**Kick-off: four-wheeled exploration rover with a reciprocating sampling drill**

A planetary robotics laboratory needs a rover for field and sand-tank research. It wants to study how wheel loads affect driving on soft, rough ground, and to take small soil samples from below the surface. We expect to build 3 a year.

**Driving**
- 0.6 m/s on the flat; 20 degree slopes in dry soil
- Turning radius of 0.9 m or less, measured at the middle of the track
- Pass over a stone 200 mm high and 200 mm wide between the wheels; aim to climb a 180 mm step
- All wheels stay on the ground when it twists by 20 degrees either way between the axles
- Each wheel carries 115 N in rough driving

**Research functions**
- On command, put a moment of up to 35 N m between the axles, about the direction of travel, and hold it without current.
- Measure all the force that passes between each axle and the body. The laboratory supplies two six-axis sensors that measure 900 N and 60 N m, 75 mm across and 37.5 mm high, with four M5 threads on a 40 mm square in each face.

**Drilling**
- Reach 550 mm below ground with a push of 50 N
- Bring back 20 g of loose soil from at least 200 mm down

**General**
- At most 900 mm long, 800 mm wide and 1,300 mm high, to pass doors and go in a van
- At most 35 kg, for two people to lift
- 12 V, carried on board, for half an hour of driving; commanded by radio
- A latching stop button; nothing may move again until a separate reset
- Dry sand and dust, 5 to 35 °C, no rain

**Making**
A university mechanical workshop builds it. There is no budget of time for production tooling: anything dedicated must be made in the shop. One technician assembles and services it with hand tools.

**Design reasoning**

**What the brief means in newtons**

I design for 31.5 kg, which is 309 N, or 77 N a wheel. The 35 N m moment over a 610 mm track moves 35 / 0.61 = 57 N from one wheel of an axle to the other. A wheel therefore carries between 20 and 135 N on even ground. That is more than the brief's 115 N, so 135 N sizes the wheels.

**1. Steering by bending the chassis**

Four steered corners need four more motors and joints. A front axle steered alone makes the rear wheels cut inside the front ones. I put one upright pivot midway between the axles, so both run in the same track. With a 580 mm wheelbase and 40 degrees of bend, the radius is 290 / tan 20° = 797 mm.

If the wheels are locked and slide, one axle needs 155 N × 0.6 × 0.42 m = 39 N m. A 13 N m worm gearmotor through a 20:100 spur stage is rated at 60 N m at the pivot, and it holds its angle without a brake. Two 6004 bearings, 66.5 mm apart, carry the bending between the halves. The full 35 N m puts 35 / 0.0665 = 526 N on each.

**2. A moment that follows the ground**

A motor geared straight to the rear axle could make 35 N m, but every bump would then work against a locked worm. A free axle follows the ground and makes no moment. I put two flat spiral springs between a motor-driven shaft and a rolling rear frame (the bogie).

Together they give 2 × 133 = 266 N mm a degree, so 132 degrees of shaft makes 35 N m. A 25 degree twist of the ground changes that by only 6.7 N m. Each spring is fitted 132 degrees wound against the other, so there is no slack at zero. At full load one strip, 32 × 2.5 mm, sees 6 × 35,100 / (32 × 2.5²) = 1,050 MPa before the extra for its curvature. That calls for spring steel from a spring maker. A 25 degree twist at full load winds the strip on to 38.4 N m and 1,150 MPa, or about 1,250 with that extra, which the order must cover. A second worm motor with a 20:60 stage is rated at 36 N m.

**3. Nothing goes round the sensors**

Each axle is an arch that hangs from its sensor by four screws and touches the body nowhere else. Leads cross in slack loops. The legs are folded from 3.04 mm 5052 sheet at 45 degrees, with a flange for stiffness. Tie bars join them, and their lower edge leaves 243 mm above the ground.

**4. Wheels that don't load their motors**

The tyres are bought, 210 × 90 mm, on split rims that the shop can turn. Each hub runs in two 6802 bearings, 21 mm apart. At 135 N with a side force of 0.6 times that, the outer bearing sees 135 × 28.5 / 21 + 81 × 105 / 21 = 588 N, about half its static rating.

A 20 degree slope with 0.15 rolling resistance needs 309 × (0.342 + 0.141) = 149 N. Four motors at 4.5 N m give 4 × 4.5 / 0.105 = 171 N.

**5. Reaching 550 mm from a low rover**

The drill stands 43 mm ahead of the front axle, clear of pivot and sensors. A 50 N push lifts the nose with 50 × 0.623 = 31 N m about the rear axle, against about 309 × 0.29 = 90 N m of weight.

The guide tube starts 490 mm up, so lowering it alone stops at 480 mm, and the bit would reach only 465 mm. I therefore use two stages:
- A rack and pinion lowers the tube by 480 mm, rated at 65 N.
- An M5 lead screw feeds the drill head another 173 mm inside it, rated at 50 N.

Less the 15 mm that the tip starts above ground, the depth is 638 mm. For driving, the head goes up 220 mm and the tip clears 235 mm.

**6. Two half bits from one motor**

A grooved cam at 100 rpm drives two long members in opposition, 5.1 × tan 16° = 1.5 mm each way. At 50 N, with friction, one member takes 50 × 5.1 × tan 24.5° = 116 N mm of the motor's 220.

A fixed 13 degree wedge also swings each bit half, 3 mm at the tip, with no motor of its own. The hinged rods are 7 × 3.6 mm. A 45 N side load on the tip bends one to 45 × 127.5 / 15.1 = 380 MPa, so they are case-hardened 16MnCr5.

**7. Keeping 20 g in a 16 mm stem**

The stem is stainless tube with a 14.3 mm bore. Between floor and shutter it holds (160 − 32) × 204 = 26 cm³, and 20 g at 1.3 g/cm³ takes 15 cm³. A small actuator lifts the shutter 12 mm to open two inlets. A rubber boot keeps soil out of the mechanism below.

**8. Power and stop**

A 12.8 V, 5 Ah LiFePO4 battery gives 60 A; all drives at their peaks, with the logic and the wheel brakes, take about 59 A. The stop button drops the drive relays. The bridge boards then short the motors, and only the reset button restores power.

Shorted motors alone would let a stopped rover creep down a slope. Each wheel motor therefore has a spring-applied brake on its tail, fed through the drive relays. A 20 degree slope asks 309 × 0.342 × 0.105 / 2 = 5.5 N m of each of two wheels, as the springs can all but unload the other two, one on each axle. A 0.1 N m brake behind the 84:1 gears gives 8.4 N m. It makes the motor 30 mm longer, which leaves 240 mm between the motor caps for the 200 mm stone.

**Making three a year**
- Flat frame plates: 6061 cut by laser, with bearing seats bored afterwards.
- Folded parts: 5052, which takes the tight bends.
- Shafts, hubs, plugs and drill-head discs: turned from bar.
- Knees, motor mounts and drill bracket: milled from block.
- Guards and encoder caps: sintered nylon powder, which needs no tool.
- Stem boot: pressed in a two-part mould made in the shop.
- Bought: motors, springs, bearings, encoders, tyres, battery, computer, radio, lead screw.

**Assembly and service**
1. Build the bogie round the spring shaft, wind the springs against each other and push in the anchor rods. Lock the winding lever to the frame while they go in or out: it holds up to 35 N m. The lever is a shop-made tool of 9.53 mm steel, and takes the roll gear's place on the shaft, with its key and circlip. A 12 mm steel pin goes through it, 75 mm from the shaft and 22 degrees ahead of the key, and bears up on the bogie floor 33 mm from the middle, with 35 / 0.033 = 1,060 N.
2. Add bulkhead, gears, tail plate, rear floor and bogie motor.
3. Build the front decks round the pivot; shims take up the scatter of the plates. Join the halves and fit the rear cover.
4. Hang each arch on its sensor, then fit the wheels.
5. Fit the box, battery, boards and leads.
6. Build the drill from its stem upward and screw it to its post.

The bit halves come off from outside with a key.

**Check against the brief**
- Size: met, 790 × 700 × 1,150 mm with the mast fully up, of 900 × 800 × 1,300.
- Mass: met at the 31.5 kg design figure, of 35; to be weighed.
- Speed: met, 71 rpm gives 0.78 m/s for the 0.6 asked.
- Slope: to be tested. The rated torque has 15 % in hand at the rolling resistance assumed, and the wheels must grip.
- Turning radius: met, 797 mm of 900.
- Stone: met, about 235 mm clear with the drill raised, and 240 mm between the motor caps.
- 180 mm step: missed head-on. Peak pull is 9.5 / 0.105 = 90 N a wheel, so grip decides: at 0.6, the rear wheels' push lifts 155 × 0.6 × 0.6 = 56 of the front axle's 155 N. It must be climbed a wheel at a time, with the springs easing that wheel towards 20 N; the pull for that has to be worked out, then tested.
- Ground twist: met, 25 degrees each way for 20.
- Wheel load: not shown. A 25 degree twist at full moment adds 6.7 / 0.61 = 11 N to the 135. The bearings hold that too, but the leg's neck must be strengthened, then tested.
- 35 N m, held without current: the drive gives it, with 1 N m in hand at the rated load and 19 at its peak, and the worm holds it; the leg's neck is to be strengthened and tested.
- Sensors: met for the path; the range isn't shown yet. Apart from the slack leads they are the only path to each axle. If an axle slides sideways, the springs still set the moment, and the side force acts at the bogie's roll axis, 80 mm above a sensor's middle. With the ground's twist that makes 35 + 6.7 + 155 × 0.6 × 0.08 = 49 of their 60 N m, and leaves 11 for the body's lean on a side slope, still to be worked out.
- Drill depth and push: travel to 638 mm is met, and so is the 50 N with the feed run out first, as the rack is rated at 65 N; going that deep in real soil is to be tested.
- Sample: room for 20 g is met, and the inlets reach about 250 mm. Filling is to be tested.
- Half an hour: to be tested. 309 × 0.15 × 0.6 = 28 W at the wheels, at half efficiency and with 15 W of logic and 20 W of brakes, takes 45 of 64 Wh.
- Radio: to be tested.
- Stop and reset: to be tested. On a 20 degree slope the brakes hold 8.4 N m a wheel against the 5.5 needed.
- Dust: to be tested; the joint bearings have only their own seals.
- 5 to 35 °C: not shown; how warm the closed box gets at 35 °C has to be worked out.
- Hand tools: to be tried; bearings and dowels are pressed in, and the springs take 35 N m to wind.

Weak spots, the first accepted, the second open:
- The sample comes from 250 mm, not from the bottom of the hole.
- The leg's neck beside its bend relief is estimated at 180 MPa against a yield of 193, and 5052 bears only about 117 in lasting reversals. It must be widened from 18 mm or doubled before release, then load-tested.

**No release without guards**

The steering gear is open at the sides, and fingers must stay out while the drives are on. A nylon guard on each side must enclose its whole swing, and the lead loops move outward, yet stay clear of the bogie motor at full lock. The gear's teeth reach 76.5 mm from the pivot, and the loops' rear ends turn at 76 mm, through the guard's place. Their way has to be worked out at both locks first.

The model that follows doesn't yet have the guards or the moved loops, and they hold up its release. So does the leg's neck. Whether a wheel at a time will do for the step is for the laboratory to say; it hasn't yet.

design.py (build123d, millimetres) builds the pieces and their assembly, and ends with product, the parts list, where each made piece names the folder of its shop programs. Its other words: bodies: what moves as one, the first standing still; joins: how the copies of a body hold; joints: a tree, each at 0 in the pose drawn; stops: copies that meet at the end of a range; couples: gears, screws, belts and cables; followers: pushed along until they touch; rolls: how it runs on the floor; springs: their two ends; cables: drawn only; order: each copy with the way it comes from, and how far; show: about six seconds of the product at work; along: threaded on before the wire is fixed; pushed: stays until it is moved on; digs: goes into the ground; yearly: how many are made in a year; spec: the ratings, loads, sizes and flows of such a product; drives: what moves each axis; tools: tool points with their payload. Part 1 of 5:

FILE: design.py
"""A four-wheeled rover with a bending chassis, a spring-loaded rear bogie and a reciprocating sampling drill.
x is forward, y to the rover's left, z up; the origin lies on the floor under the steering pivot."""

import math

from build123d import *


# ---- stock and threads
T_THIN, T_SHEET, T_PLATE, T_HEAVY, T_WALL, T_GEAR = 1.52, 3.04, 4.76, 6.35, 7.94, 9.53
BEND_R, THIN_BEND_R = 4, 1.6
PITCH = {1.6: 0.35, 2: 0.4, 2.5: 0.45, 3: 0.5, 4: 0.7, 5: 0.8, 6: 1.0}
CLEAR = {1.6: 1.8, 2: 2.2, 2.5: 2.9, 3: 3.4, 4: 4.5, 5: 5.5, 6: 6.6}
SUNK_HEAD = 2.24  # ISO 10642: head diameter over thread diameter
LEAD_IN = 0.4
SEAT_OVER, SMALL_SEAT_OVER, SEAT_UNDER = 0.008, 0.004, 0.01  # k5 journals, M6 housings
BEARINGS = {"684": (4, 9, 4), "6802": (15, 24, 5), "6804": (20, 32, 7), "6004": (20, 42, 12)}
THRUST, PLAIN_BUSH, SHIM, MAGNET = (3, 8, 3.5), (16, 18, 8), (20, 28, 0.5), (4, 3)  # F3-8M, ISO 3547, DIN 988

# ---- the rover as a whole
WHEELBASE, TRACK, WHEEL_D, RIDE_HEIGHT = 580, 610, 210, 330
STEER_RANGE, STEER_STOP, ROLL_RANGE, SPRING_WIND = 40, 42, 25, 132

# ---- wheels; sizes along the axle count from the rover's middle
TYRE_W, BEAD_W, RIM_SEAT_D, RIM_D, DISH_D, RIM_LIP = 90, 70, 101.6, 113, 93, 7  # 4 inch bead seat
TREAD_BLOCKS, TREAD_DEPTH, TREAD_GROOVE, TREAD_RIB, SIDEWALL_RINGS = 40, 2, 2.5, 17, (63, 91)
RIM_SPLIT, RIM_WEB, RIM_FLOOR, RIM_PILOT_D, RIM_PCD, RIM_SCREWS = 309, 3, 6, 50, 64, 6  # split rim
HUB_START, HUB_D, HUB_FLANGE = 271, 76, 5  # hub
MOTOR_FACE, WHEEL_MOTOR_D, WHEEL_MOTOR_L, WHEEL_MOTOR_PCD, WHEEL_PILOT_D, WHEEL_SHAFT_D = 268, 42, 144, 35, 25, 8
CARRIER_D, CARRIER_L, CARRIER_SPIGOT_D, CARRIER_GAP, CARRIER_SUNK, MOUNT_END = 50, 32, 28, 0.3, 8, 4  # the gap lets the screws clamp the mount's end
MOUNT_START, MOUNT_OUT, BARREL_D, COLLAR_D, CAP_L, CAP_SCREW_R, MOUNT_BLEND = 170, 196, 52, 56, 50, 24.5, 9
KNEE_W, KNEE_TAB, KNEE_SEAT_Z, KNEE_END_Z, KNEE_TONGUE = 35, 6, 184, 152, 22
KNEE_BOLTS = [(x, z) for x in (-6, 6) for z in (175, 161)]

# ---- heights, from the box down
BOX_Z, DECK_GAP, SENSOR_H, SPACER_H = 420, 32, 37.5, 14
UPPER_DECK_Z = BOX_Z - T_PLATE
LOWER_DECK_Z = UPPER_DECK_Z - DECK_GAP - T_PLATE
SENSOR_Z = LOWER_DECK_Z - SENSOR_H
SENSOR_PLATE_Z = SENSOR_Z - T_HEAVY
ARCH_Z = SENSOR_PLATE_Z - SPACER_H - T_PLATE

# ---- arches; x counts outward from the force sensor, and "down the leg" from the leg's bend
SENSOR_X, SENSOR_D, SENSOR_BOLT, SOCKET_ANGLE, SOCKET_Z = 245, 75, 20, -60, 18
ARCH_L, ARCH_W, SPACER_AT, SPACER_D = 120, 170, 50, 15.875
LEG_X = WHEELBASE / 2 - SENSOR_X
LEG_Y, LEG_SLOPE, LEG_W, LEG_L, LEG_TAB, LEG_FLANGE = 76, 45, 30, 150, 36, 28
LEG_FLANGE_START, LEG_RELIEF, LEG_BOLT = 20, 10, (38, 60)
KNEE_SCREWS, KNEE_SEAT = [(x, s) for x in (-9, 2) for s in (127, 140)], (119, LEG_L + 0.5)
KNEE_REBATE = LEG_W / 2 - BEND_R - T_SHEET
BRACE_W, LUG_W, BRACE_FOOT, BRACE_HEAD = 22, 20, (-3.5, 100), (-SPACER_AT - LEG_X, 23)
TIE_DOWN, TIE_DEPTH, TIE_H = (56, 74), 19, 26
SIN, COS = math.sin(math.radians(LEG_SLOPE)), math.cos(math.radians(LEG_SLOPE))
BRACE_L = math.dist(BRACE_FOOT, BRACE_HEAD)
LUG_END, BRACE_WASHER_D, BRACE_WASHER_T = 8, 20, 1.25
LUG_Y = LEG_Y - 2 * T_SHEET / SIN
LUG_HOLE = BRACE_HEAD[1] + 2 * T_SHEET * COS / SIN

# ---- bogie; x counts from the rear force sensor, heights from the roll axis
ROLL_Z, SHAFT_D, ARBOR_D = 440, 20, 28
FRAME_L, FRAME_W, FRAME_CROWN, FRAME_SCREW_Y, BAY_HOLE_Y = 104, 104, 30, 44, 38
WALL_X = FRAME_L / 2 - T_WALL / 2
ROD_D, ROD_R, ROD_ANGLE, ROD_WAY_D, ROD_SOCKET_D, ROD_SOCKET = 7.938, 46, 100, 8.1, 8, 2.5
SPRING_W, SPRING_T, SPRING_SLOT, SLOT_FLOOR = 32, 2.5, 2.6, 10.2  # 133 N mm a degree each, 1140 MPa at 35 N m
SPRING_SWEEP, SPRING_LAST_R, SPRING_TAIL = 2145, 38.3, 28  # the straight tail bears on one rod and is hooked round another
STOP_R, STOP_D, STOP_PRESS, STOP_PLAY = 42, 10, 0.03, 0.5  # roll stop
ENCODER_D, ENCODER_H, ENCODER_RECESS, ENCODER_SCREW_R = 56, 10, 2, 24.5
KEY_W, KEY_L, KEY_SUNK, KEY_OUT, RING_L, CLIP_T = 6, 9, 3.5, 2.8, 3, 1.2  # DIN 6885 and DIN 471 for 20

# ---- rear body
COVER_Z, COVER_W, COVER_DROP, COVER_TAIL, COVER_FRONT, COVER_NOSE_R, COVER_CORNER = 498, 120, 35, -307, 3, 32, 14
FLOOR_TOP, COVER_UNDER = RIDE_HEIGHT + T_PLATE, COVER_Z - T_SHEET
BULKHEAD_X, BULKHEAD_W, BULKHEAD_SCREW_Y, FLOOR_TAPER_X, FLOOR_NOSE_R = -180, 112, 35, -114, 28
CABLE_WAY, CABLE_WAY_D = (44, 30), 10  # from the roll axis
BRACKET_X, BRACKET_W, BRACKET_FOOT, BRACKET_BOLT = -152, 104, 34, (-129, 40)
FLANGE_D, FLANGE_T, FLANGE_BOSS_D, FLANGE_SCREW_R, FLANGE_PIN_Z, CROSS_PIN_D = 50, 7, 30, 20, 15, 6

# ---- worm gearmotors, and the spur stages behind them
MODULE, PINION_TEETH, ROLL_TEETH, STEER_TEETH, BACKLASH = 1.5, 20, 60, 100, 0.15
PINION_FACE, PINION_HUB, PINION_HUB_D, PINION_JOURNAL, SECTOR_TEETH = 11, 7, 22, 14.5, 27
PINION_L, PINION_JOURNAL_D, BUSH_SEAT_D = PINION_HUB + PINION_FACE + PINION_JOURNAL, PLAIN_BUSH[0] - 0.04, PLAIN_BUSH[1] - 0.02
SECTOR_HALF = 180 * SECTOR_TEETH / STEER_TEETH
WORM_SHAFT_D, WORM_SHAFT_L, WORM_BOLT_R, WORM_OFFSET, WORM_CAN_D, WORM_CAN_END = 10, 26, 25.4, 37, 60, 127
ROLL_MOTOR_Z = ROLL_Z - MODULE * (PINION_TEETH + ROLL_TEETH) / 2
STEER_MOTOR_X = MODULE * (PINION_TEETH + STEER_TEETH) / 2
ROLL_GEAR_X = BULKHEAD_X + BEARINGS["6804"][2] + RING_L
GUARD_L, GUARD_GAP, GUARD_TOP, GUARD_SCREWS = 19.5, 2, 22, [(47, -35), (47, -85)]  # finger guards
HOOD_D, HOOD_BORE, HOOD_H, HOOD_COLLAR, HOOD_EAR, HOOD_SCREW_R, HOOD_SCREW_ANGLE = 39.5, 35.5, 15.7, 9.5, 3.5, 25.5, 60
SHAFT_TAIL, SHAFT_NOSE = COVER_TAIL - ENCODER_H - 1, ROLL_GEAR_X + T_GEAR + 3.5

# ---- front body
DECK_W, DECK_POST_D, DECK_PILOT_D, DECK_WINDOW_D = 100, 9.525, 36, 40
HOUSING_H, HOUSING_D, HOUSING_FLANGE_D, HOUSING_FLANGE, HOUSING_SCREW_R = 18.5, 56, 74, 5, 32.5  # pivot bearings
STOP_POST_R = 43
STOP_POST_ANGLE = SECTOR_HALF + STEER_STOP + math.degrees(math.asin(DECK_POST_D / 2 / STOP_POST_R))
STOP_POST = (STOP_POST_R * math.cos(math.radians(STOP_POST_ANGLE)), STOP_POST_R * math.sin(math.radians(STOP_POST_ANGLE)))
DECK_POSTS = [(x, s * y) for x, y in (STOP_POST, (104, 41), (165, 41)) for s in (1, -1)]
SECTOR_Z = UPPER_DECK_Z - DECK_GAP / 2 - T_GEAR / 2
LOWER_RACE_Z, UPPER_RACE_Z = LOWER_DECK_Z - HOUSING_H, BOX_Z + HOUSING_H
PIVOT_SLEEVE_L = SECTOR_Z - SHIM[2] - LOWER_RACE_Z - BEARINGS["6004"][2]  # three shims, chosen at assembly, take up the scatter of the plates
PIVOT_CLIP_Z = UPPER_RACE_Z + SHIM[2]
FLANGE_H = LOWER_RACE_Z - FLOOR_TOP

# ---- electronics box
BOX_X, BOX_L, BOX_W, BOX_H, LID_LIP, LID_GAP, LID_SCREW_DOWN = 151, 193, 289, 120, 16, 0.3, 10.5
WALL_H = BOX_H - T_THIN - THIN_BEND_R + math.sqrt(THIN_BEND_R ** 2 - (THIN_BEND_R - LID_GAP) ** 2)  # the lid's bends rest on the walls
BOX_SCREWS = [(x, y) for x in (-11, 49) for y in (-22, 22)]
BATTERY, BATTERY_AT, BATTERY_PLAY, BATTERY_LEAD_Z, STRAP_W, STRAP_FOOT, STRAP_BOLT_Y = (70, 90, 101), (-54, 0), 0.5, 80, 30, 20, 58
TRAY_W, TRAY_H, PAD, PAD_SQUEEZE = 70, 22, (28, 76, 3), 1
BOARD_L, BOARD_W, POWER_W, BOARD_T, BOARD_LIFT, BOARD_PILLAR = 90, 70, 100, 1.6, 8, 25
BOARD_HOLES, POWER_HOLES = ([(x, s * (width / 2 - 5)) for x in (-40, 40) for s in (-1, 1)] for width in (BOARD_W, POWER_W))
ROVER_STACK, POWER_AT, DRILL_STACK = (43, -88), (43, 0), (43, 88)
COMPUTER_AT, COMPUTER_HOLES = (7, 0), [(x, y) for x in (-29, 29) for y in (-24.5, 24.5)]  # Raspberry Pi pattern, on a shelf over the drill's boards
JACK_X, USB_STACKS, USB_LEVELS = 54, (-19, -1), (4, 12.5)
HUB_AT, HUB_HOLES, HUB_PORTS, HUB_H = (-48, -130), [(-39, 0), (39, 0)], [10 * k for k in range(-3, 4)], 16
TILT_AT, COMPASS_AT, RADIO_AT, MODULE_HOLES = (-70, 90), (-72, 122), (-66, -103), [(-16, 0), (16, 0)]
AERIAL_AT, AERIAL_THREAD, AERIAL_PITCH, AERIAL_D, AERIAL_L, AERIAL_SEAT = (10, 133), 6.35, 0.706, 9, 50, 3.5  # RP-SMA, 1/4-36; it hangs under the floor
GROMMET_D, GROMMET_BORE, REAR_GROMMETS, FLOOR_GROMMET = 24, 19, [(80, 34), (80, 68), (112, 51)], (-34, 124)
MOTOR_PLUG_Y, ENCODER_PLUG, RUN_PLUG, CONTROLLER_X = 17, (11, 29), (16, 20), 31
BATTERY_PLUG, OUTLET_X, OUTLET_YS, DRILL_OUTLETS = (-37, -14), 33, (-32, -14, 4), [(34, 19), (34, 28)]  # XT60, Mega-Fit, JST XH
SWITCH_SOCKET, STOP_SOCKET, RESET_SOCKET, CHARGE_SOCKET, XH_PITCH = (-19, 43), (-10, 43), (-1, 43), (-28, 42), 2.5  # JST XH: two ways for the switches, three for the charger
LAMP_SOCKET, PH_PITCH, COMPUTER_SOCKET, VH_PITCH = (8, 41), 2, (17, 43), 3.96  # JST PH and JST VH, so that neither lead fits a socket with the battery on it
SWITCH_AT, LAMPS, STOP_BUTTON_AT, RESET_AT, CHARGE_AT = (16, 34), [(36, z) for z in (24, 34, 44)], (70, 70), (56, 34), (78, 34)  # on the left wall, rearward and up
LID_SCREW_Y, LID_SCREW_X = 100, 65

# ---- drill mount and mast
DRILL_X, DRILL_Y, POST_X, POST_D, POST_H, POST_SCREW = 333, 2, 284, 22.225, 112, 5.5
SHELF_Z, SHELF_BACK, SHELF_W, SHELF_T, UPRIGHT_H, UPRIGHT_Y = BOX_Z + POST_H, 260, 34, 4, 38, 13
TUBE_D, TUBE_BORE, TUBE_Z, TUBE_END, MAST_TOP = 34.925, 28.575, 490, 1115, 1140  # head, foot and cap are turned to suit the tube's measured bore
RACK_W, RACK_H, RACK_GROOVE, RACK_GROOVE_AT, RACK_WAIST = 9.525, 7.938, 2.5, 4, 5.2
# The rack carries foot and cap; the tube floats between them on foam tape, with room to grow at both ends.
RIM_FLAT, TAPE_T, TUBE_PLAY, FOOT_BORE, INSERT_D = 0.4, 0.6, 0.7, 16.2, 4
RACK_BACK = TUBE_D / 2 - RIM_FLAT
RACK_TIP_X = DRILL_X - RACK_BACK - RACK_H
MAST_TEETH, MAST_PINION_Z, MAST_PINION_FACE, MAST_PINION_HUB, RACK_GAPS = 18, 552, 8, 6.5, (-8, 156)
MAST_PINION_X = RACK_TIP_X + 1 - MAST_TEETH / 2
MAST_MOTOR_SCREWS = [(-9, -9), (-9, 9)]
GUIDE_BACK, GUIDE_SIDE, GUIDE_L, GUIDE_Z, GUIDE_TOP, COLUMN_BACK, SHELF_FRONT = 300, -6.5, 16, 507, 600, 298, 306  # rack guides
GUIDE_ZS, GUIDE_SCREWS = (GUIDE_Z, GUIDE_TOP - GUIDE_L), [(303.7, z) for z in (4, 12)]
FOOT_H, FOOT_RIM, FOOT_JOURNAL, PLUG_FIT_D, CAP_PLUG, CAP_RIM, CAP_STEP, LID_BORE, LID_SCREW_R = 16, 8, 12, 28.2, 10, 10.5, 1.5, 32, 11
MAST_DOWN, BUTTON_M3, CAP_M3 = 480, 5.7, 5.5
RACK_SCREWS = (TUBE_Z + FOOT_RIM / 2, GUIDE_TOP + MAST_DOWN + CAP_M3 / 2, TUBE_END + CAP_RIM / 2)
MAST_UP = GUIDE_Z - RACK_SCREWS[0] - BUTTON_M3 / 2
FEED_MODULE, FEED_TEETH, SCREW_TEETH, FEED_GEAR_FACE, FEED_GEAR_L = 0.5, 28, 16, 3, 7
LEAD_SCREW_D, KEY_WAY, LEAD_WAY_W = 5, 4, 4.5  # the head's keys run in a slot behind the rack
SCREW_R = FEED_MODULE * (FEED_TEETH + SCREW_TEETH) / 2
CAP_TOP, THRUST_Z, THRUST_SEAT_D = TUBE_END + CAP_RIM + CAP_STEP, TUBE_END + 0.2, THRUST[1] + 0.1
STOP_ROD_R, STOP_ROD_L = 10.4, 110
HOME_SWITCH, FOOT_MAGNET_ANGLE, HEAD_MAGNET_ANGLE, HEAD_MAGNET_R = (4, 4, 20), 142, 55, 10.3  # home switches
MAST_SOCKET, MAST_SOCKET_ANGLE, MAST_SOCKET_Z = (9, 10, 28), 100, 800
MICRO_D, MICRO_SHAFT_D, MICRO_SHAFT_L, MICRO_FLAT, MICRO_SCREW_R, MICRO_PILOT_D = 13, 3, 11, 1.2, 4.75, 5
MICRO_L = 56

# ---- drill head; heights above the floor, radii from the drill's axis
HEAD_D, HEAD_Z, HEAD_PLATE, SHELL_D, SHELL_BORE, PILLAR_R, NOTCH_W = 28.3, 679, 8, 28, 26, 10, LEAD_SCREW_D + 0.4
LOWER_PLATE_Z, UPPER_PLATE_Z, MOTOR_PLATE_Z, MOTOR_PLATE_T = 729, 760, 780, 5
CAM_D, CAM_CORE_D, CAM_SLOPE, CAM_GROOVE, CAM_PITCH = 14, 5.8, 16, 4, 5.8
CAM_Z = (LOWER_PLATE_Z + HEAD_PLATE + UPPER_PLATE_Z) / 2
CAM_L = UPPER_PLATE_Z - LOWER_PLATE_Z - HEAD_PLATE - 1
FOLLOWER_IN, FOLLOWER_OUT, FOLLOWER_TOP, LAP, LAP_Y, LAP_SCREWS = 8, 11, 765, (688.5, 698.5), 0.2, (691, 696)
SHOE_D, SHOE_FLAT, SHOE_PLAY, SHOE_R, PIN_D, PIN_PRESS = 3.8, 1, 0.06, 5.1, 2, 0.02  # shoes
STROKE = SHOE_R * math.tan(math.radians(CAM_SLOPE))
HEAD_KEYS = (HEAD_Z + HEAD_PLATE / 2, MOTOR_PLATE_Z + MOTOR_PLATE_T / 2)
LEAD_BUSH_D, LEAD_BUSH_Y, WINDOW_L = 5.5, -10.5, 4.6
CAM_PLUG, CAM_PLUG_ANGLE, CAM_PLUG_UP = (5, 5, 9), 45, 26
COUPLING_D, COUPLING_L, ACTUATOR_D, ACTUATOR_L, ACTUATOR_SCREW = 7.938, 11, 7, 24, (2.5, 16)
ACTUATOR_TIP, ACTUATOR_ROD_D, ROD_CLAMP, ROD_CLAMP_SCREW, KEY_HOLE = 671, 4.5, 4.5, 2.3, 2.5
FEED_UP = TUBE_END - STOP_ROD_L - MOTOR_PLATE_Z - MOTOR_PLATE_T
FEED_DOWN = HEAD_Z - TUBE_Z - FOOT_H

# ---- stem and bit
STEM_D, STEM_BORE, STEM_Z, STEM_TOP = 15.875, 14.275, 134, 686
STEM_SCREW_Z, STEM_SCREW_ANGLE, DOG_SCREW_L, DOG_D, DOG_L = 682.5, 45, 6, 2, 1.5  # two set screws in the head's base clamp the stem, their dogs in holes of its wall
BAR, BAR_IN = 4, 2.4
BAR_MID, BAR_OUT = BAR_IN + BAR / 2, BAR_IN + BAR
HINGE_Z, FORK_W, ROD_HOLE, SPRING_LEG, SPRING_WIRE = 158.5, 1.7, 2.02, 6, 0.4
SUPPORT_Z, SUPPORT_R, SUPPORT_H = 292, 2, 0.7
TANG_W, TANG_IN, TANG_OUT, TANG_END, TANG_SCREWS = 7, 2, 5.6, 110, (124, 114.4)  # the hinged rod keeps this section up to its waist: 380 MPa at 45 N on the tip
WAIST_Z, WAIST_R, ROD_RAMP = 151.5, 4, (149.5, 152)
CONTACT_Z, RIB_CREST, RIB_R, RIB_FLANK, RIB_BLEND = 142.5, 0.8, 5, 30, 2  # a hole for a contact pin would halve so slim a rod, so the pin is a rib of it
WEDGE_ANGLE, WEDGE_Z, BLADE_TOP, WEDGE_TOP, WEDGE_SCREW_Z, SWING = 13, 139.5, 143.4, 148.5, 146, 1.4  # it lifts each rod 0.34, and the tip swings 3 each way
PLUG_D, PLUG_L, FLOOR_PLUG, FLOOR_SKIRT, FLOOR_SKIRT_BORE, WIPER_T = 14, 14, (162, 189), 5, 12.4, 1
PLUG_ZS = (424, 545, ACTUATOR_TIP - PLUG_L)  # the actuator's nut lands on the top one as the shutter shuts
PLUG_SCREW_HOLE, PLUG_SCREW_SUNK, PLUG_THREAD = 2.1, 0.1, 4  # each plug is held by a set screw that stands flush in the stem's wall
REAMED_BORE, REAMED_TOP, GUIDE_D, GUIDE_WAY = 14.5, FLOOR_PLUG[1] + WIPER_T, 14.46, BAR + 0.04
WEDGE_D, WEDGE_WAY = REAMED_BORE - 0.1, TANG_W + 0.3
MOUTH_L, MOUTH_WAY, MOUTH_FLOOR, MOUTH_RIM_D, MOUTH_RIM, MOUTH_SCREW = 5.3, TANG_W + 0.14, 1.35, 16.7, 1, 2.6
BOOT_D, BOOT_FLOOR, BOOT_SKIRT, BOOT_GRIP = 18.6, 2, 5, 0.2
SHUTTER_Z, SHUTTER_L, SHUTTER_LIFT, INLET, HATCH, HATCH_SCREWS, SLEEVE = 394, 16, 12, (397, 406, 7), (191, 207, 8), (178, 185), (173, 211)
SLEEVE_D, SLEEVE_PLAY, SLEEVE_HOLE = 17.5, 0.2, 3.3
PROBE_D, PROBE_THREAD, PROBE_HEAD, PROBE_Y, PROBE_LEAD_D = 3, 6, 1.2, -4, 1  # humidity probe
TIP_Z, BIT_L, BIT_GAP, NECK_D, NECK_L = 15, 105, 0.5, 16, 8
BIT_TOP = TIP_Z + BIT_L + NECK_L
# Each tooth: its shoulder's distance from the tip, its radius, the length of its flank, the radius at the flank's foot.
TEETH = [(4, 2.8, 2.5, 1.6), (7, 3.4, 1.6, 2.2), (11, 4.2, 2, 2.6), (15, 4.5, 2, 3), (19.5, 5.2, 2.2, 3.3), (24.5, 5.3, 2, 3.6), (29.5, 5.5, 2, 3.9),
         (35, 5.6, 1.8, 4.2), (40.5, 5.9, 1.8, 4.5), (46.5, 6.6, 2, 4.8), (52, 6.8, 2.3, 5.1), (60, 7.4, 3, 5.5), (67, 7.7, 2.4, 5.9), (74, 7.8, 2.2, 6.3),
         (82, 8.5, 3, 6.8), (90, 8.9, 3.3, 7.3), (97, 9.1, 3.7, 7.7), (105, 9.9, 4.5, 8)]
POCKET_W, POCKET_R, POCKET_END, TRACK_END, TRACK_D, TRACK_SLIT, LINK_Z = TANG_W + 0.1, 2, 101, 88, 3.2, 2.4, 95
BALL_D, BALL_NECK, BALL_OUT = 3, 1.8, 2.9
BIT_SCREW_SEAT, BIT_SCREW_ROOM = TANG_OUT + 1.2, 4.2  # the halves come off from outside

ABOVE, BELOW = (Align.CENTER, Align.CENTER, Align.MIN), (Align.CENTER, Align.CENTER, Align.MAX)
MIDDLE = [(0, 0)]


# ======== features that many pieces share

def polar(r, degrees):
    return r * math.cos(math.radians(degrees)), r * math.sin(math.radians(degrees))


def ring_of(r, count, first=0):
    return [polar(r, first + 360 * k / count) for k in range(count)]


def square_of(half, x=0):
    return [(x + a, b) for a in (-half, half) for b in (-half, half)]


def pair_at(x, y):
    return [(x, y), (x, -y)]


def level(z, up=1):
    """The plane at height z, facing up or down; its x is the piece's."""
    return Plane((0, 0, z), (1, 0, 0), (0, 0, up))


def facing(at, normal):
    """An upright plane at a point; its y is the piece's z."""
    return Plane(at, Vector(0, 0, 1).cross(Vector(normal)), normal)


def round_side(d, degrees):
    """The upright plane that touches a round piece on one side."""
    return facing((*polar(d / 2, degrees), 0), (*polar(1, degrees), 0))


def outline(*corners):
    """A sketch through corners (x, y); a third number rounds that corner, or chamfers it if negative."""
    with BuildSketch() as sketch:
        Polygon(*[c[:2] for c in corners], align=None)
        for x, y, size in (c for c in corners if len(c) > 2):
            corner = sketch.vertices().sort_by_distance((x, y, 0))[0]
            fillet(corner, size) if size > 0 else chamfer(corner, -size)
    return sketch.sketch


def mirrored(*corners):
    """The corners of an outline's right half, followed by those of its left half."""
    return [*corners, *[(-c[0], *c[1:]) for c in corners[::-1] if c[0]]]


def turned(*corners, mode=Mode.ADD):
    """Revolves a half section (radius, z) about z."""
    revolve(Plane.XZ * outline(*corners), Axis.Z, mode=mode)


def block(xs, ys, zs, mode=Mode.ADD):
    with Locations((min(xs), min(ys), min(zs))):
        Box(abs(xs[1] - xs[0]), abs(ys[1] - ys[0]), abs(zs[1] - zs[0]), align=Align.MIN, mode=mode)


def boss(spots, d, height, face=Plane.XY):
    with Locations(face), Locations(*spots):
        Cylinder(d / 2, height, align=ABOVE)


def holes(spots, d, depth, face):
    with Locations(face), Locations(*spots):
        Cylinder(d / 2, depth, align=BELOW, mode=Mode.SUBTRACT)


def tapped(spots, d, depth, face):
    """Blind threads, drilled three pitches deeper."""
    holes(spots, d, depth, face)
    holes(spots, d - PITCH[d], depth + 3 * PITCH[d], face)


def funnel(spots, d, mouth, face):
    with Locations(face), Locations(*spots):
        Cone(d / 2, mouth / 2, (mouth - d) / 2, align=BELOW, mode=Mode.SUBTRACT)


def sunk(spots, d, depth, face):
    holes(spots, CLEAR[d], depth, face)
    funnel(spots, CLEAR[d], SUNK_HEAD * d, face)


def seat(d, depth, face):
    """A bored seat with its lead-in."""
    holes(MIDDLE, d, depth, face)
    funnel(MIDDLE, d, d + 2 * LEAD_IN, face)


def slot(a, b, width, depth, face):
    """A round-ended slot between two centres."""
    with BuildSketch(face) as sketch:
        SlotCenterPoint(((a[0] + b[0]) / 2, (a[1] + b[1]) / 2), b, width)
    extrude(sketch.sketch, -depth, mode=Mode.SUBTRACT)


def keyed_bore(d, key, reach, length):
    holes(MIDDLE, d, length, level(length))
    block((0, reach), (-key / 2, key / 2), (0, length), Mode.SUBTRACT)


def bush(outer, bore, length):
    turned((bore / 2, 0), (outer / 2, 0), (outer / 2, length), (bore / 2, length))


def gear(module, teeth, backlash):
    """Involute teeth of 20 degrees, the first on +x."""
    pitch, pressure = module * teeth / 2, math.radians(20)
    base, tip, root = pitch * math.cos(pressure), pitch + module, pitch - 1.25 * module
    involute = lambda a: math.tan(a) - a
    half = lambda r: math.degrees((math.pi * module / 2 - backlash) / 2 / pitch + involute(pressure) - involute(math.acos(min(base / r, 1))))
    low = max(base, root)
    flank = (low, (low + tip) / 2, tip)
    with BuildLine() as tooth:
        for side in (-1, 1):
            ThreePointArc(*[polar(r, side * half(r)) for r in flank])
            if low > root:
                Line(polar(root, side * half(low)), polar(low, side * half(low)))
        Line(polar(tip, -half(tip)), polar(tip, half(tip)))
        Line(polar(root, half(low)), polar(root, 360 / teeth - half(low)))
    return Face(Wire([edge.rotate(Axis.Z, 360 * k / teeth) for k in range(teeth) for edge in tooth.edges()]))


def down_leg(s, depth=0):
    """(y, z) from a leg's bend: s down the slope, depth under its outer face."""
    return s * COS - depth * SIN, -s * SIN - depth * COS


def sloped_strip(tab, length):
    """Side view of a strip that is folded down at the legs' slope."""
    inner = -T_SHEET * math.tan(math.radians(LEG_SLOPE / 2))
    return outline((-tab, 0), (0, 0, BEND_R + T_SHEET), down_leg(length), down_leg(length, T_SHEET), (inner, -T_SHEET, BEND_R), (-tab, -T_SHEET))


def channel(width, height, t, r):
    """Section of a folded U that stands on its back; outside sizes."""
    return outline(*mirrored((width / 2, 0, r + t), (width / 2, height), (width / 2 - t, height), (width / 2 - t, t, r)))


def tray(length, width, height):
    """A floor with four folded walls and open, relieved corners."""
    zone, gap = THIN_BEND_R + T_THIN, 0.45
    extrude(Plane.YZ * channel(width, height, T_THIN, THIN_BEND_R), length / 2 - zone, both=True)
    extrude(Plane.XZ * channel(length, height, T_THIN, THIN_BEND_R), width / 2 - zone, both=True)
    for s in (1, -1):
        block((-length / 2, length / 2), (s * width / 2, s * (width / 2 - T_THIN)), (zone + 2, height))
        block((s * length / 2, s * (length / 2 - T_THIN)), (-width / 2 + T_THIN + gap, width / 2 - T_THIN - gap), (zone + 2, height))


# ======== wheels and their drives; z runs outward along the axle, but inward in the inner rim

def make_tyre():
    with BuildPart() as tyre:
        half = [(RIM_SEAT_D / 2, BEAD_W / 2), (RIM_D / 2 + 0.5, BEAD_W / 2), (RIM_D / 2 + 0.5, TYRE_W / 2, 5), (WHEEL_D / 2, TYRE_W / 2, 12)]
        turned(*half, *[(c[0], -c[1], *c[2:]) for c in half[::-1]])
        floor, top = WHEEL_D / 2 - TREAD_DEPTH, WHEEL_D / 2 + 1
        for z in (-TREAD_RIB, 0, TREAD_RIB):
            turned((floor, z - 1), (top, z - 1), (top, z + 1), (floor, z + 1), mode=Mode.SUBTRACT)
        for r in SIDEWALL_RINGS:
            for z in (-TYRE_W / 2, TYRE_W / 2):
                turned((r - 0.6, z - 0.5), (r + 0.6, z - 0.5), (r + 0.6, z + 0.5), (r - 0.6, z + 0.5), mode=Mode.SUBTRACT)
        for row, (start, length) in enumerate(((-TYRE_W / 2, TYRE_W / 2 - TREAD_RIB), (-TREAD_RIB, TREAD_RIB), (0, TREAD_RIB), (TREAD_RIB, TYRE_W / 2 - TREAD_RIB))):
            with Locations((0, 0, start)), PolarLocations(floor + 2.2, TREAD_BLOCKS, row % 2 * 180 / TREAD_BLOCKS):
                Box(4, TREAD_GROOVE, length, align=ABOVE, mode=Mode.SUBTRACT)
    return tyre.part


RIM_HOLES = ring_of(RIM_PCD / 2, RIM_SCREWS)


def rim_drum(bead, floor):
    """Half section of a rim's drum and lip, from the split round to the floor of its dish."""
    return [(RIM_SEAT_D / 2, 0, -1), (RIM_SEAT_D / 2, bead), (RIM_D / 2, bead), (RIM_D / 2, bead + RIM_LIP, 4.5), (DISH_D / 2, bead + RIM_LIP, 4.5), (DISH_D / 2, floor, 1)]


def make_outer_rim():
    with BuildPart() as rim:
        recess = RIM_FLOOR - RIM_WEB
        turned((RIM_PILOT_D / 2, 0, -LEAD_IN), *rim_drum(TRACK / 2 + BEAD_W / 2 - RIM_SPLIT, RIM_FLOOR), (0, RIM_FLOOR), (0, recess), (RIM_PILOT_D / 2, recess, 1))
        sunk(RIM_HOLES, 4, RIM_FLOOR, level(RIM_FLOOR))
    return rim.part


def make_inner_rim():
    with BuildPart() as rim:
        turned((RIM_PILOT_D / 2, 0), *rim_drum(RIM_SPLIT - TRACK / 2 + BEAD_W / 2, RIM_WEB), (RIM_PILOT_D / 2, RIM_WEB, -LEAD_IN))
        holes(RIM_HOLES, CLEAR[4], RIM_WEB, level(RIM_WEB))
    return rim.part


HUB_FACE = RIM_SPLIT - RIM_WEB - HUB_START
HUB_L = HUB_FACE + RIM_WEB + 2
HUB_JOURNAL = MOTOR_FACE + CARRIER_L - HUB_START
HUB_CLIP = 3


def make_hub():
    with BuildPart() as hub:
        r, back, pilot = BEARINGS["6802"][0] / 2 + SEAT_OVER / 2, HUB_FACE - HUB_FLANGE, RIM_PILOT_D / 2 - 0.025
        turned((0, 0), (r, 0, -LEAD_IN), (r, HUB_CLIP - 1.1), (7.15, HUB_CLIP - 1.1), (7.15, HUB_CLIP), (r, HUB_CLIP), (r, HUB_JOURNAL), (8.7, HUB_JOURNAL), (8.7, back),
               (HUB_D / 2, back, -LEAD_IN), (HUB_D / 2, HUB_FACE, -LEAD_IN), (pilot, HUB_FACE), (pilot, HUB_L, -LEAD_IN), (0, HUB_L))
        keyed_bore(WHEEL_SHAFT_D, 3, 5.4, HUB_L)
        holes(RIM_HOLES, 4, HUB_FLANGE, level(HUB_FACE))
        holes(ring_of(WHEEL_MOTOR_PCD / 2, 4, 45), 8, HUB_L - back, level(HUB_L))  # the motor's screws go in through these
    return hub.part


def make_bearing_carrier():
    with BuildPart() as carrier:
        r, w, inner = (BEARINGS["6802"][1] - SEAT_UNDER) / 2, BEARINGS["6802"][2], HUB_START + HUB_CLIP - MOTOR_FACE
        pilot = WHEEL_PILOT_D / 2 + 0.025
        turned((pilot, CARRIER_GAP, -0.3), (CARRIER_SPIGOT_D / 2, CARRIER_GAP, -0.3), (CARRIER_SPIGOT_D / 2, MOUNT_END), (CARRIER_D / 2, MOUNT_END, -0.5), (CARRIER_D / 2, CARRIER_L, -1),
               (r, CARRIER_L, -LEAD_IN), (r, CARRIER_L - w), (r - 1, CARRIER_L - w), (r - 1, inner + w), (r, inner + w), (r, inner), (pilot, inner - 1))
        screws = ring_of(WHEEL_MOTOR_PCD / 2, 4, 45)
        holes(screws, CLEAR[4], CARRIER_L - MOUNT_END, level(CARRIER_L))
        holes(screws, 7.5, CARRIER_SUNK, level(CARRIER_L))
    return carrier.part


COLLAR_L, MOUNT_L = MOUNT_OUT - MOUNT_START, MOTOR_FACE + MOUNT_END - MOUNT_START
LUG_TOP, LUG_STEP = KNEE_SEAT_Z - WHEEL_D / 2, KNEE_END_Z - 0.5 - WHEEL_D / 2
LUG_ROOT, LUG_FACE = COLLAR_D / 2 + 1, COLLAR_L - 0.5  # the lug stands back from the turned shoulder


def mount_barrel():
    bore, spigot, web = WHEEL_MOTOR_D / 2 + 0.3, CARRIER_SPIGOT_D / 2 + 0.025, MOUNT_L - MOUNT_END
    return [(bore, 0, -0.5), (COLLAR_D / 2, 0), (COLLAR_D / 2, COLLAR_L), (BARREL_D / 2, COLLAR_L + 6), (BARREL_D / 2, MOUNT_L, -1), (spigot, MOUNT_L, -0.3), (spigot, web), (bore, web)]


def mount_collar():
    with BuildSketch() as sketch:
        Circle(COLLAR_D / 2)
        Rectangle(KNEE_W, LUG_TOP, align=(Align.CENTER, Align.MIN))
        fillet([v for v in sketch.vertices() if 1 < v.Y < COLLAR_D / 2], MOUNT_BLEND)
    return sketch.sketch


def make_motor_mount():
    """Its lug bears under the knee's shelf, and its barrel takes the motor's heat away."""
    with BuildPart() as mount:
        extrude(mount_collar(), COLLAR_L)
        holes(MIDDLE, COLLAR_D - 4, COLLAR_L, level(COLLAR_L))
        turned(*mount_barrel())
        block((-KNEE_W, KNEE_W), (LUG_ROOT, LUG_TOP), (LUG_FACE, COLLAR_L), Mode.SUBTRACT)
        block((-KNEE_W, KNEE_W), (LUG_STEP, LUG_TOP), (COLLAR_L - KNEE_TAB, COLLAR_L), Mode.SUBTRACT)
        holes(ring_of(WHEEL_MOTOR_PCD / 2, 4, 45), CLEAR[4], MOUNT_END, level(MOUNT_L))
        tapped(ring_of(CAP_SCREW_R, 2), 2, 6, level(0, -1))
        tapped([(x, z - WHEEL_D / 2) for x, z in KNEE_BOLTS], 4, 12, level(COLLAR_L - KNEE_TAB))
    return mount.part


def make_encoder_cap():
    with BuildPart() as cap:
        turned((0, 0), (COLLAR_D / 2 - 0.5, 0, 2), (COLLAR_D / 2 - 0.5, CAP_L), (WHEEL_MOTOR_D / 2 - 0.2, CAP_L), (WHEEL_MOTOR_D / 2 - 0.2, 2.5), (0, 2.5))
        holes(ring_of(CAP_SCREW_R, 2), 2.4, CAP_L, level(CAP_L))
        for s in (1, -1):
            slot((s * CAP_SCREW_R, 0), (s * COLLAR_D, 0), 5, CAP_L - 3, level(0, -1))
        block((-4, 4), (15, COLLAR_D), (CAP_L - 12, CAP_L), Mode.SUBTRACT)  # cable outlet
    return cap.part


def make_wheel_motor():
    """Its brake sits on the tail, behind the encoder."""
    with BuildPart() as motor:
        r = WHEEL_MOTOR_D / 2
        turned((0, -WHEEL_MOTOR_L), (r - 3, -WHEEL_MOTOR_L), (r - 3, -WHEEL_MOTOR_L + 44), (r - 0.5, -WHEEL_MOTOR_L + 44), (r - 0.5, -44), (r, -44), (r, 0), (WHEEL_PILOT_D / 2, 0), (WHEEL_PILOT_D / 2, 2), (0, 2))
        holes(MIDDLE, WHEEL_SHAFT_D + 0.05, 14, level(2))
        holes(MIDDLE, 20.1, 6.1, level(-5.95))
        holes(ring_of(WHEEL_MOTOR_PCD / 2, 4, 45), 4, 8, level(0))
    return motor.part


def make_wheel_motor_shaft():
    with BuildPart() as shaft:
        boss(MIDDLE, WHEEL_SHAFT_D - 0.02, 34, level(-12))
        boss(MIDDLE, 20, 6, level(-12))  # planet carrier
        block((2, 5.2), (-1.49, 1.49), (4, 21))  # DIN 6885 key
    return shaft.part


# ======== arches

SLOPE = Plane((0, 0, 0), (1, 0, 0), (0, SIN, COS))  # a leg's outer face: x across it, y down it


def make_leg():
    with BuildPart() as leg:
        extrude(Plane.YZ * sloped_strip(LEG_TAB, LEG_L), LEG_W / 2, both=True)
        start, end, edge, zone = LEG_FLANGE_START, LEG_L, LEG_W / 2, BEND_R + T_SHEET
        with Locations(SLOPE):
            block((edge - zone, edge), (start, end), (0, -T_SHEET), Mode.SUBTRACT)
        flange = outline((edge - zone - 1, 0), (edge, 0, zone), (edge, -LEG_FLANGE), (edge - T_SHEET, -LEG_FLANGE), (edge - T_SHEET, -T_SHEET, BEND_R), (edge - zone - 1, -T_SHEET))
        extrude(Plane((0, *down_leg(end)), (1, 0, 0), -SLOPE.y_dir) * flange, end - start)
        with BuildSketch(SLOPE), Locations((edge, start - LEG_RELIEF / 2)):  # bend relief, wide and round because the neck beside it twists
            SlotCenterToCenter(2 * zone, LEG_RELIEF)
        extrude(amount=-T_SHEET, mode=Mode.SUBTRACT)
        holes([(SPACER_AT - LEG_X, SPACER_AT - LEG_Y)], CLEAR[5], T_SHEET, level(0))
        holes([(LEG_BOLT[0] - LEG_X, LEG_BOLT[1] - LEG_Y)], CLEAR[4], T_SHEET, level(0))
        holes([*KNEE_SCREWS, BRACE_FOOT], CLEAR[4], T_SHEET, SLOPE)
        holes([down_leg(s, TIE_DEPTH) for s in TIE_DOWN], CLEAR[5], T_SHEET, Plane.YZ.offset(edge))
    return leg.part


def make_mirrored_leg():
    with BuildPart() as leg:
        mirror(make_leg(), Plane.XZ)
    return leg.part


def make_brace_lug():
    with BuildPart() as lug:
        extrude(Plane.YZ * sloped_strip(LUG_Y - SPACER_AT + 9, LUG_HOLE + LUG_END), LUG_W / 2, both=True)
        fillet(lug.edges().filter_by(SLOPE.location.z_axis).sort_by(SLOPE.location.y_axis)[-2:], LUG_END)
        holes([(0, SPACER_AT - LUG_Y)], CLEAR[5], T_SHEET, level(0))
        holes([(0, LUG_HOLE)], CLEAR[4], T_SHEET, SLOPE)
    return lug.part


def make_brace():
    with BuildPart() as brace:
        with BuildSketch():
            SlotCenterPoint((BRACE_L / 2, 0), (0, 0), BRACE_W)
        extrude(amount=T_SHEET)
        holes([(0, 0), (BRACE_L, 0)], CLEAR[4], T_SHEET, level(T_SHEET))
    return brace.part


def make_brace_washer():
    with BuildPart() as washer:
        bush(BRACE_WASHER_D, 4.3, BRACE_WASHER_T)
    return washer.part


TIE_BOLTS = [(side * (LEG_Y + y), z) for y, z in (down_leg(s, TIE_DEPTH) for s in TIE_DOWN) for side in (1, -1)]


def make_tie_bar():
    with BuildPart() as tie:
        middle = sum(z for _, z in TIE_BOLTS) / 4
        reach = lambda z: LEG_Y - (z * COS + 10) / SIN  # the ends stay clear of the legs' bends
        top, bottom = middle + TIE_H / 2, middle - TIE_H / 2
        extrude(outline(*mirrored((reach(bottom), bottom, 3), (reach(top), top, 3))), T_SHEET)
        holes(TIE_BOLTS, CLEAR[5], T_SHEET, level(T_SHEET))
    return tie.part


KNEE_OUTER, KNEE_INNER, KNEE_SHELF, KNEE_FOOT = MOUNT_OUT - LEG_Y, MOUNT_START - LEG_Y, KNEE_SEAT_Z - ARCH_Z, KNEE_END_Z - ARCH_Z


def knee_side():
    outer, inner, start = KNEE_OUTER, KNEE_INNER, KNEE_SEAT[0]
    return outline(down_leg(start), (outer, -outer * SIN / COS, 3), (outer, KNEE_FOOT), (outer - KNEE_TAB, KNEE_FOOT), (outer - KNEE_TAB, KNEE_SHELF), (inner, KNEE_SHELF),
                   (inner, -(inner * SIN + KNEE_TONGUE) / COS, 7), down_leg(start, KNEE_TONGUE))


def make_knee():
    """Drawn in the leg's side view, from the leg's bend; z runs across it."""
    with BuildPart() as knee:
        extrude(knee_side(), KNEE_W / 2, both=True)
        under_leg = lambda depth: outline(down_leg(0), down_leg(KNEE_SEAT[1]), down_leg(KNEE_SEAT[1], depth), down_leg(0, depth))
        extrude(under_leg(T_SHEET), KNEE_W, both=True, mode=Mode.SUBTRACT)  # seat of the leg's web
        extrude(level(KNEE_REBATE) * under_leg(LEG_FLANGE), KNEE_W, dir=(0, 0, 1), mode=Mode.SUBTRACT)  # room for its flange
        tapped(KNEE_SCREWS, 4, 10, Plane((*down_leg(0, T_SHEET), 0), (0, 0, 1), (SIN, COS, 0)))
        holes([(x, ARCH_Z - z) for x, z in KNEE_BOLTS], CLEAR[4], KNEE_TAB, Plane((KNEE_OUTER, 0, 0), (0, 0, 1), (1, 0, 0)))
    return knee.part


def make_mirrored_knee():
    with BuildPart() as knee:
        mirror(make_knee(), Plane.XY)
    return knee.part


def make_arch_plate():
    with BuildPart() as plate:
        with BuildSketch():
            RectangleRounded(ARCH_L, ARCH_W, 4)
        extrude(amount=T_PLATE)
        holes(square_of(SPACER_AT), CLEAR[5], T_PLATE, level(T_PLATE))
        holes([(LEG_BOLT[0], s * LEG_BOLT[1]) for s in (1, -1)], CLEAR[4], T_PLATE, level(T_PLATE))
    return plate.part


def make_arch_spacer():
    with BuildPart() as spacer:
        bush(SPACER_D, CLEAR[5], SPACER_H)
    return spacer.part


def make_sensor_plate():
    with BuildPart() as plate:
        with BuildSketch():
            RectangleRounded(ARCH_L, ARCH_L, 10)
            Circle(DECK_WINDOW_D / 2 - 4, mode=Mode.SUBTRACT)
        extrude(amount=T_HEAVY)
        holes(square_of(SPACER_AT), 5, T_HEAVY, level(T_HEAVY))
        holes(square_of(SENSOR_BOLT), CLEAR[5], T_HEAVY, level(T_HEAVY))
    return plate.part


def make_force_sensor():
    with BuildPart() as sensor:
        r = SENSOR_D / 2
        turned((0, 0), (r - 2, 0, -1), (r - 2, 9), (r - 4, 9), (r - 4, 11), (r, 11, -1), (r, 25), (r - 1, 25), (r - 1, 26.5), (r, 26.5), (r, SENSOR_H, -1), (0, SENSOR_H))
        holes(square_of(SENSOR_BOLT), 5, 11, level(SENSOR_H))
        holes(square_of(SENSOR_BOLT), 5, 9, level(0, -1))
        for normal in ring_of(1, 8, 22.5):
            holes([(0, 31.5)], 5, 2, facing((r * normal[0], r * normal[1], 0), (*normal, 0)))
        boss([(0, SOCKET_Z)], 10, 9, facing((*polar(r - 1, SOCKET_ANGLE), 0), (*polar(1, SOCKET_ANGLE), 0)))  # M8 socket
    return sensor.part


# ======== bogie

ROD_UP, ROD_SIDE = polar(ROD_R, ROD_ANGLE)
ROD_HEIGHTS = (ROD_UP, ROD_UP - SPRING_TAIL)

ROD_SEATS, ROD_ENTRIES = ([(s * ROD_SIDE, z) for z in ROD_HEIGHTS] for s in (-1, 1))  # a rod goes in through one end wall and is screwed into a socket of the other
ROD_SCREWS = [(y, -z) for y, z in ROD_SEATS]
FRAME_FLOOR = LOWER_DECK_Z + T_PLATE - ROLL_Z
SLOT_SWING = [polar(STOP_R, -90 + way * (ROLL_RANGE - math.degrees((STOP_PLAY - 0.05) / STOP_R))) for way in (-1, 0, 1)]


def frame_wall():
    shoulder = ROD_UP + 6
    extrude(outline(*mirrored((FRAME_W / 2, FRAME_FLOOR), (FRAME_W / 2, shoulder, 8), (16, FRAME_CROWN, 20))), T_WALL)
    tapped([(-FRAME_SCREW_Y, T_WALL / 2), (FRAME_SCREW_Y, T_WALL / 2)], 4, 9, facing((0, FRAME_FLOOR, 0), (0, -1, 0)))


def bearing_pocket(face):
    seat(BEARINGS["6804"][1] - SEAT_UNDER, BEARINGS["6804"][2], face)
    holes(MIDDLE, BEARINGS["6804"][1] - 3, T_WALL, face)


def make_end_wall():
    with BuildPart() as wall:
        frame_wall()
        bearing_pocket(level(T_WALL))
        holes(ROD_ENTRIES, ROD_WAY_D, T_WALL, level(T_WALL))
        holes(ROD_SEATS, ROD_SOCKET_D, ROD_SOCKET, level(T_WALL))
        sunk(ROD_SCREWS, 4, T_WALL, level(0, -1))
        holes(ring_of(ENCODER_SCREW_R, 2), 3, T_WALL, level(T_WALL))
        holes([SLOT_SWING[1]], STOP_D - STOP_PRESS, T_WALL, level(T_WALL))
    return wall.part


def make_middle_wall():
    with BuildPart() as wall:
        frame_wall()
        holes(MIDDLE, ARBOR_D + 3, T_WALL, level(T_WALL))
        holes(ROD_SEATS + ROD_ENTRIES, ROD_WAY_D, T_WALL, level(T_WALL))
    return wall.part


FRAME_SCREWS = [(x, s * FRAME_SCREW_Y) for x in (-WALL_X, 0, WALL_X) for s in (1, -1)]


def make_bogie_floor():
    with BuildPart() as floor:
        with BuildSketch():
            RectangleRounded(FRAME_L + 3, FRAME_W, 2)
        extrude(amount=T_PLATE)
        holes(square_of(SENSOR_BOLT), CLEAR[5], T_PLATE, level(T_PLATE))
        holes(FRAME_SCREWS, CLEAR[4], T_PLATE, level(T_PLATE))
        holes([*pair_at(-WALL_X / 2, BAY_HOLE_Y), *pair_at(WALL_X / 2, BAY_HOLE_Y)], CLEAR[5], T_PLATE, level(T_PLATE))  # in the floor of each spring's bay
    return floor.part


ARBOR_L, ROD_L = FRAME_L - 2 * T_WALL, FRAME_L - T_WALL + ROD_SOCKET


def make_anchor_rod():
    with BuildPart() as rod:
        turned((0, 0), (ROD_D / 2, 0, -LEAD_IN), (ROD_D / 2, ROD_L, -LEAD_IN), (0, ROD_L))
        tapped(MIDDLE, 4, 10, level(ROD_L))
        tapped(MIDDLE, 4, 10, level(0, -1))
    return rod.part


def make_spiral_spring():
    """Its tail bears on the outside of the upper rod and is hooked round the lower one; the pair takes the whole moment, and the coils are not pulled aside."""
    with BuildPart() as spring:
        eye, first, steps = ROD_D / 2 + 0.03, ARBOR_D / 2 + 0.2, math.ceil(SPRING_SWEEP / 90)
        coil = lambda k, out: polar(first + (SPRING_LAST_R - first) * k / steps + out, SPRING_SWEEP * k / steps)
        hook = lambda degrees, out: Vector(ROD_HEIGHTS[1], ROD_SIDE) + Vector(polar(eye + out, degrees))
        with BuildSketch():
            with BuildLine():
                for out in (0, SPRING_T):
                    for k in range(steps):
                        ThreePointArc(coil(k, out), coil(k + 0.5, out), coil(k + 1, out))
                    tail = (ROD_UP, ROD_SIDE + eye + out)
                    TangentArc(tail, coil(steps, out), tangent=(1, 0))
                    Line(tail, hook(90, out))
                    ThreePointArc(hook(90, out), hook(225, out), hook(360, out))
                Line(coil(0, 0), coil(0, SPRING_T))
                Line(hook(360, 0), hook(360, SPRING_T))
            make_face()
            with Locations((SLOT_FLOOR + 0.1, 0)):
                Rectangle(first + SPRING_T - SLOT_FLOOR - 0.3, SPRING_T, align=(Align.MIN, Align.CENTER))
        extrude(amount=SPRING_W / 2, both=True)
    return spring.part


SHAFT_KEY_X = ROLL_GEAR_X + T_GEAR / 2
SHAFT_CLIPS = (BULKHEAD_X - CLIP_T, ROLL_GEAR_X + T_GEAR)


def clip_groove(z):
    """Half section of a DIN 471 groove in a 20 shaft, for a clip that stands on z."""
    r = SHAFT_D / 2 + SEAT_OVER / 2
    return [(r, z - 0.05), (9.5, z - 0.05), (9.5, z + CLIP_T + 0.05), (r, z + CLIP_T + 0.05)]


def make_spring_shaft():
    """z counts forward from the rear force sensor."""
    with BuildPart() as shaft:
        r, arbor, step = SHAFT_D / 2 + SEAT_OVER / 2, ARBOR_L / 2, 11.6
        tail, nose = SHAFT_TAIL + SENSOR_X, SHAFT_NOSE + SENSOR_X
        turned((0, tail), (r, tail, -0.5), (r, -arbor), (step, -arbor), (step, 1 - arbor), (ARBOR_D / 2, 1 - arbor, -0.5), (ARBOR_D / 2, arbor - 1, -0.5), (step, arbor - 1), (step, arbor), (r, arbor),
               *[c for x in SHAFT_CLIPS for c in clip_groove(x + SENSOR_X)], (r, nose, -0.5), (0, nose))
        block((SLOT_FLOOR, ARBOR_D), (-SPRING_SLOT / 2, SPRING_SLOT / 2), (-arbor, arbor), Mode.SUBTRACT)
        slot((0, SHAFT_KEY_X + SENSOR_X - KEY_L / 2), (0, nose + KEY_W), KEY_W, KEY_SUNK + 1, facing((SHAFT_D / 2 + 1, 0, 0), (1, 0, 0)))
    return shaft.part


def make_shaft_ring():
    with BuildPart() as ring:
        bush(23.4, SHAFT_D + 0.1, RING_L)
    return ring.part


def make_roll_gear():
    with BuildPart() as wheel:
        extrude(gear(MODULE, ROLL_TEETH, BACKLASH), T_GEAR)
        keyed_bore(SHAFT_D + 0.03, KEY_W, SHAFT_D / 2 + KEY_OUT, T_GEAR)
        holes(ring_of(27, 6, 30), 16, T_GEAR, level(T_GEAR))
    return wheel.part


def make_pinion():
    """Its journal runs in a bush beyond the teeth, which also sets the centre distance."""
    with BuildPart() as pinion:
        boss(MIDDLE, PINION_HUB_D, PINION_HUB)
        extrude(level(PINION_HUB) * gear(MODULE, PINION_TEETH, BACKLASH), PINION_FACE)
        turned((0, PINION_L - PINION_JOURNAL), (PINION_JOURNAL_D / 2, PINION_L - PINION_JOURNAL), (PINION_JOURNAL_D / 2, PINION_L, -LEAD_IN), (0, PINION_L))
        keyed_bore(WORM_SHAFT_D, 3, 6.4, PINION_L)
        holes([(0, PINION_HUB / 2)], 4, PINION_HUB_D / 2, facing((-PINION_HUB_D / 2, 0, 0), (-1, 0, 0)))
    return pinion.part


WORM_BOLTS = ring_of(WORM_BOLT_R, 3, -90)


def make_worm_motor():
    """The output is z, and the bosses end at z = 0; the can points along x."""
    with BuildPart() as motor:
        turned((0, -53), (16, -53, 3), (16, -49), (38, -49, 5), (38, -19, 2), (13, -19), (13, -0.5, -1), (0, -0.5))
        boss(WORM_BOLTS, 14, 20, level(-20))
        r = WORM_CAN_D / 2
        can = outline((0, -36), (14, -36, 4), (14, 34), (22, 41), (r + 1, 41), (r + 1, 47), (r, 47), (r, WORM_CAN_END - 4, 4), (21, WORM_CAN_END - 4), (21, WORM_CAN_END + 2, 3),
                      (11, WORM_CAN_END + 2), (11, WORM_CAN_END + 11, 5), (0, WORM_CAN_END + 11))
        worm = Plane((0, WORM_OFFSET, -WORM_OFFSET), (0, 1, 0), (0, 0, -1))
        revolve(worm * can, Axis(worm.origin, (1, 0, 0)))
        holes(MIDDLE, WORM_SHAFT_D + 0.05, 20, level(0))
        holes(WORM_BOLTS, 6, 13, level(0))
    return motor.part


def make_worm_motor_shaft():
    with BuildPart() as shaft:
        boss(MIDDLE, WORM_SHAFT_D - 0.02, WORM_SHAFT_L + 20, level(-20))
        block((3, 6.2), (-1.49, 1.49), (7, 19))  # DIN 6885 key
    return shaft.part


def make_encoder():
    with BuildPart() as encoder:
        turned((13.1, 0), (ENCODER_D / 2, 0), (ENCODER_D / 2, ENCODER_H, -1), (13.1, ENCODER_H))
        block((-8, 8), (ENCODER_D / 2 - 4, ENCODER_D / 2 + 5), (1, ENCODER_H - 1))  # socket
        holes(MIDDLE, 33, ENCODER_RECESS, level(0, -1))
        holes(ring_of(ENCODER_SCREW_R, 2), CLEAR[3], ENCODER_H, level(ENCODER_H))
        holes(ring_of(ENCODER_SCREW_R, 2), 5.8, 4, level(ENCODER_H))
    return encoder.part


def make_encoder_hub():
    with BuildPart() as hub:
        turned((SHAFT_D / 2 - 0.03, ENCODER_RECESS), (13, ENCODER_RECESS), (13, ENCODER_H), (SHAFT_D / 2 - 0.03, ENCODER_H))
    return hub.part


# ======== rear body; upright plates are drawn about the roll axis

def top_edge_threads(height, up):
    tapped([(-BULKHEAD_SCREW_Y, T_WALL / 2), (BULKHEAD_SCREW_Y, T_WALL / 2)], 4, 11, facing((0, height, 0), (0, up, 0)))


def make_bulkhead():
    with BuildPart() as bulkhead:
        top, bottom = COVER_UNDER - ROLL_Z, FLOOR_TOP - ROLL_Z
        with BuildSketch():
            add(outline(*mirrored((BULKHEAD_W / 2, bottom), (BULKHEAD_W / 2, top, -5))))
            SlotArc(Edge.make_three_point_arc(*SLOT_SWING), STOP_D + 2 * STOP_PLAY, mode=Mode.SUBTRACT)
        extrude(amount=T_WALL)
        holes(mirrored(CABLE_WAY), CABLE_WAY_D, T_WALL, level(T_WALL))
        bearing_pocket(level(0, -1))
        holes([(0, ROLL_MOTOR_Z - ROLL_Z)], BUSH_SEAT_D, T_WALL, level(T_WALL))
        top_edge_threads(top, 1)
        top_edge_threads(bottom, -1)
    return bulkhead.part


def make_tail_plate():
    with BuildPart() as plate:
        top = COVER_UNDER - ROLL_Z
        extrude(outline(*mirrored((20, -32, 18), (BULKHEAD_W / 2, 20, 10), (BULKHEAD_W / 2, top, -5))), T_WALL)
        holes(mirrored(CABLE_WAY), CABLE_WAY_D, T_WALL, level(T_WALL))
        bearing_pocket(level(T_WALL))
        holes(ring_of(ENCODER_SCREW_R, 2), 3, T_WALL, level(T_WALL))
        top_edge_threads(top, 1)
    return plate.part


BULKHEAD_SCREWS = pair_at(BULKHEAD_X + T_WALL / 2, BULKHEAD_SCREW_Y)
TAIL_SCREWS = pair_at(COVER_TAIL + T_WALL / 2, BULKHEAD_SCREW_Y)
FLANGE_SCREWS = ring_of(FLANGE_SCREW_R, 4)
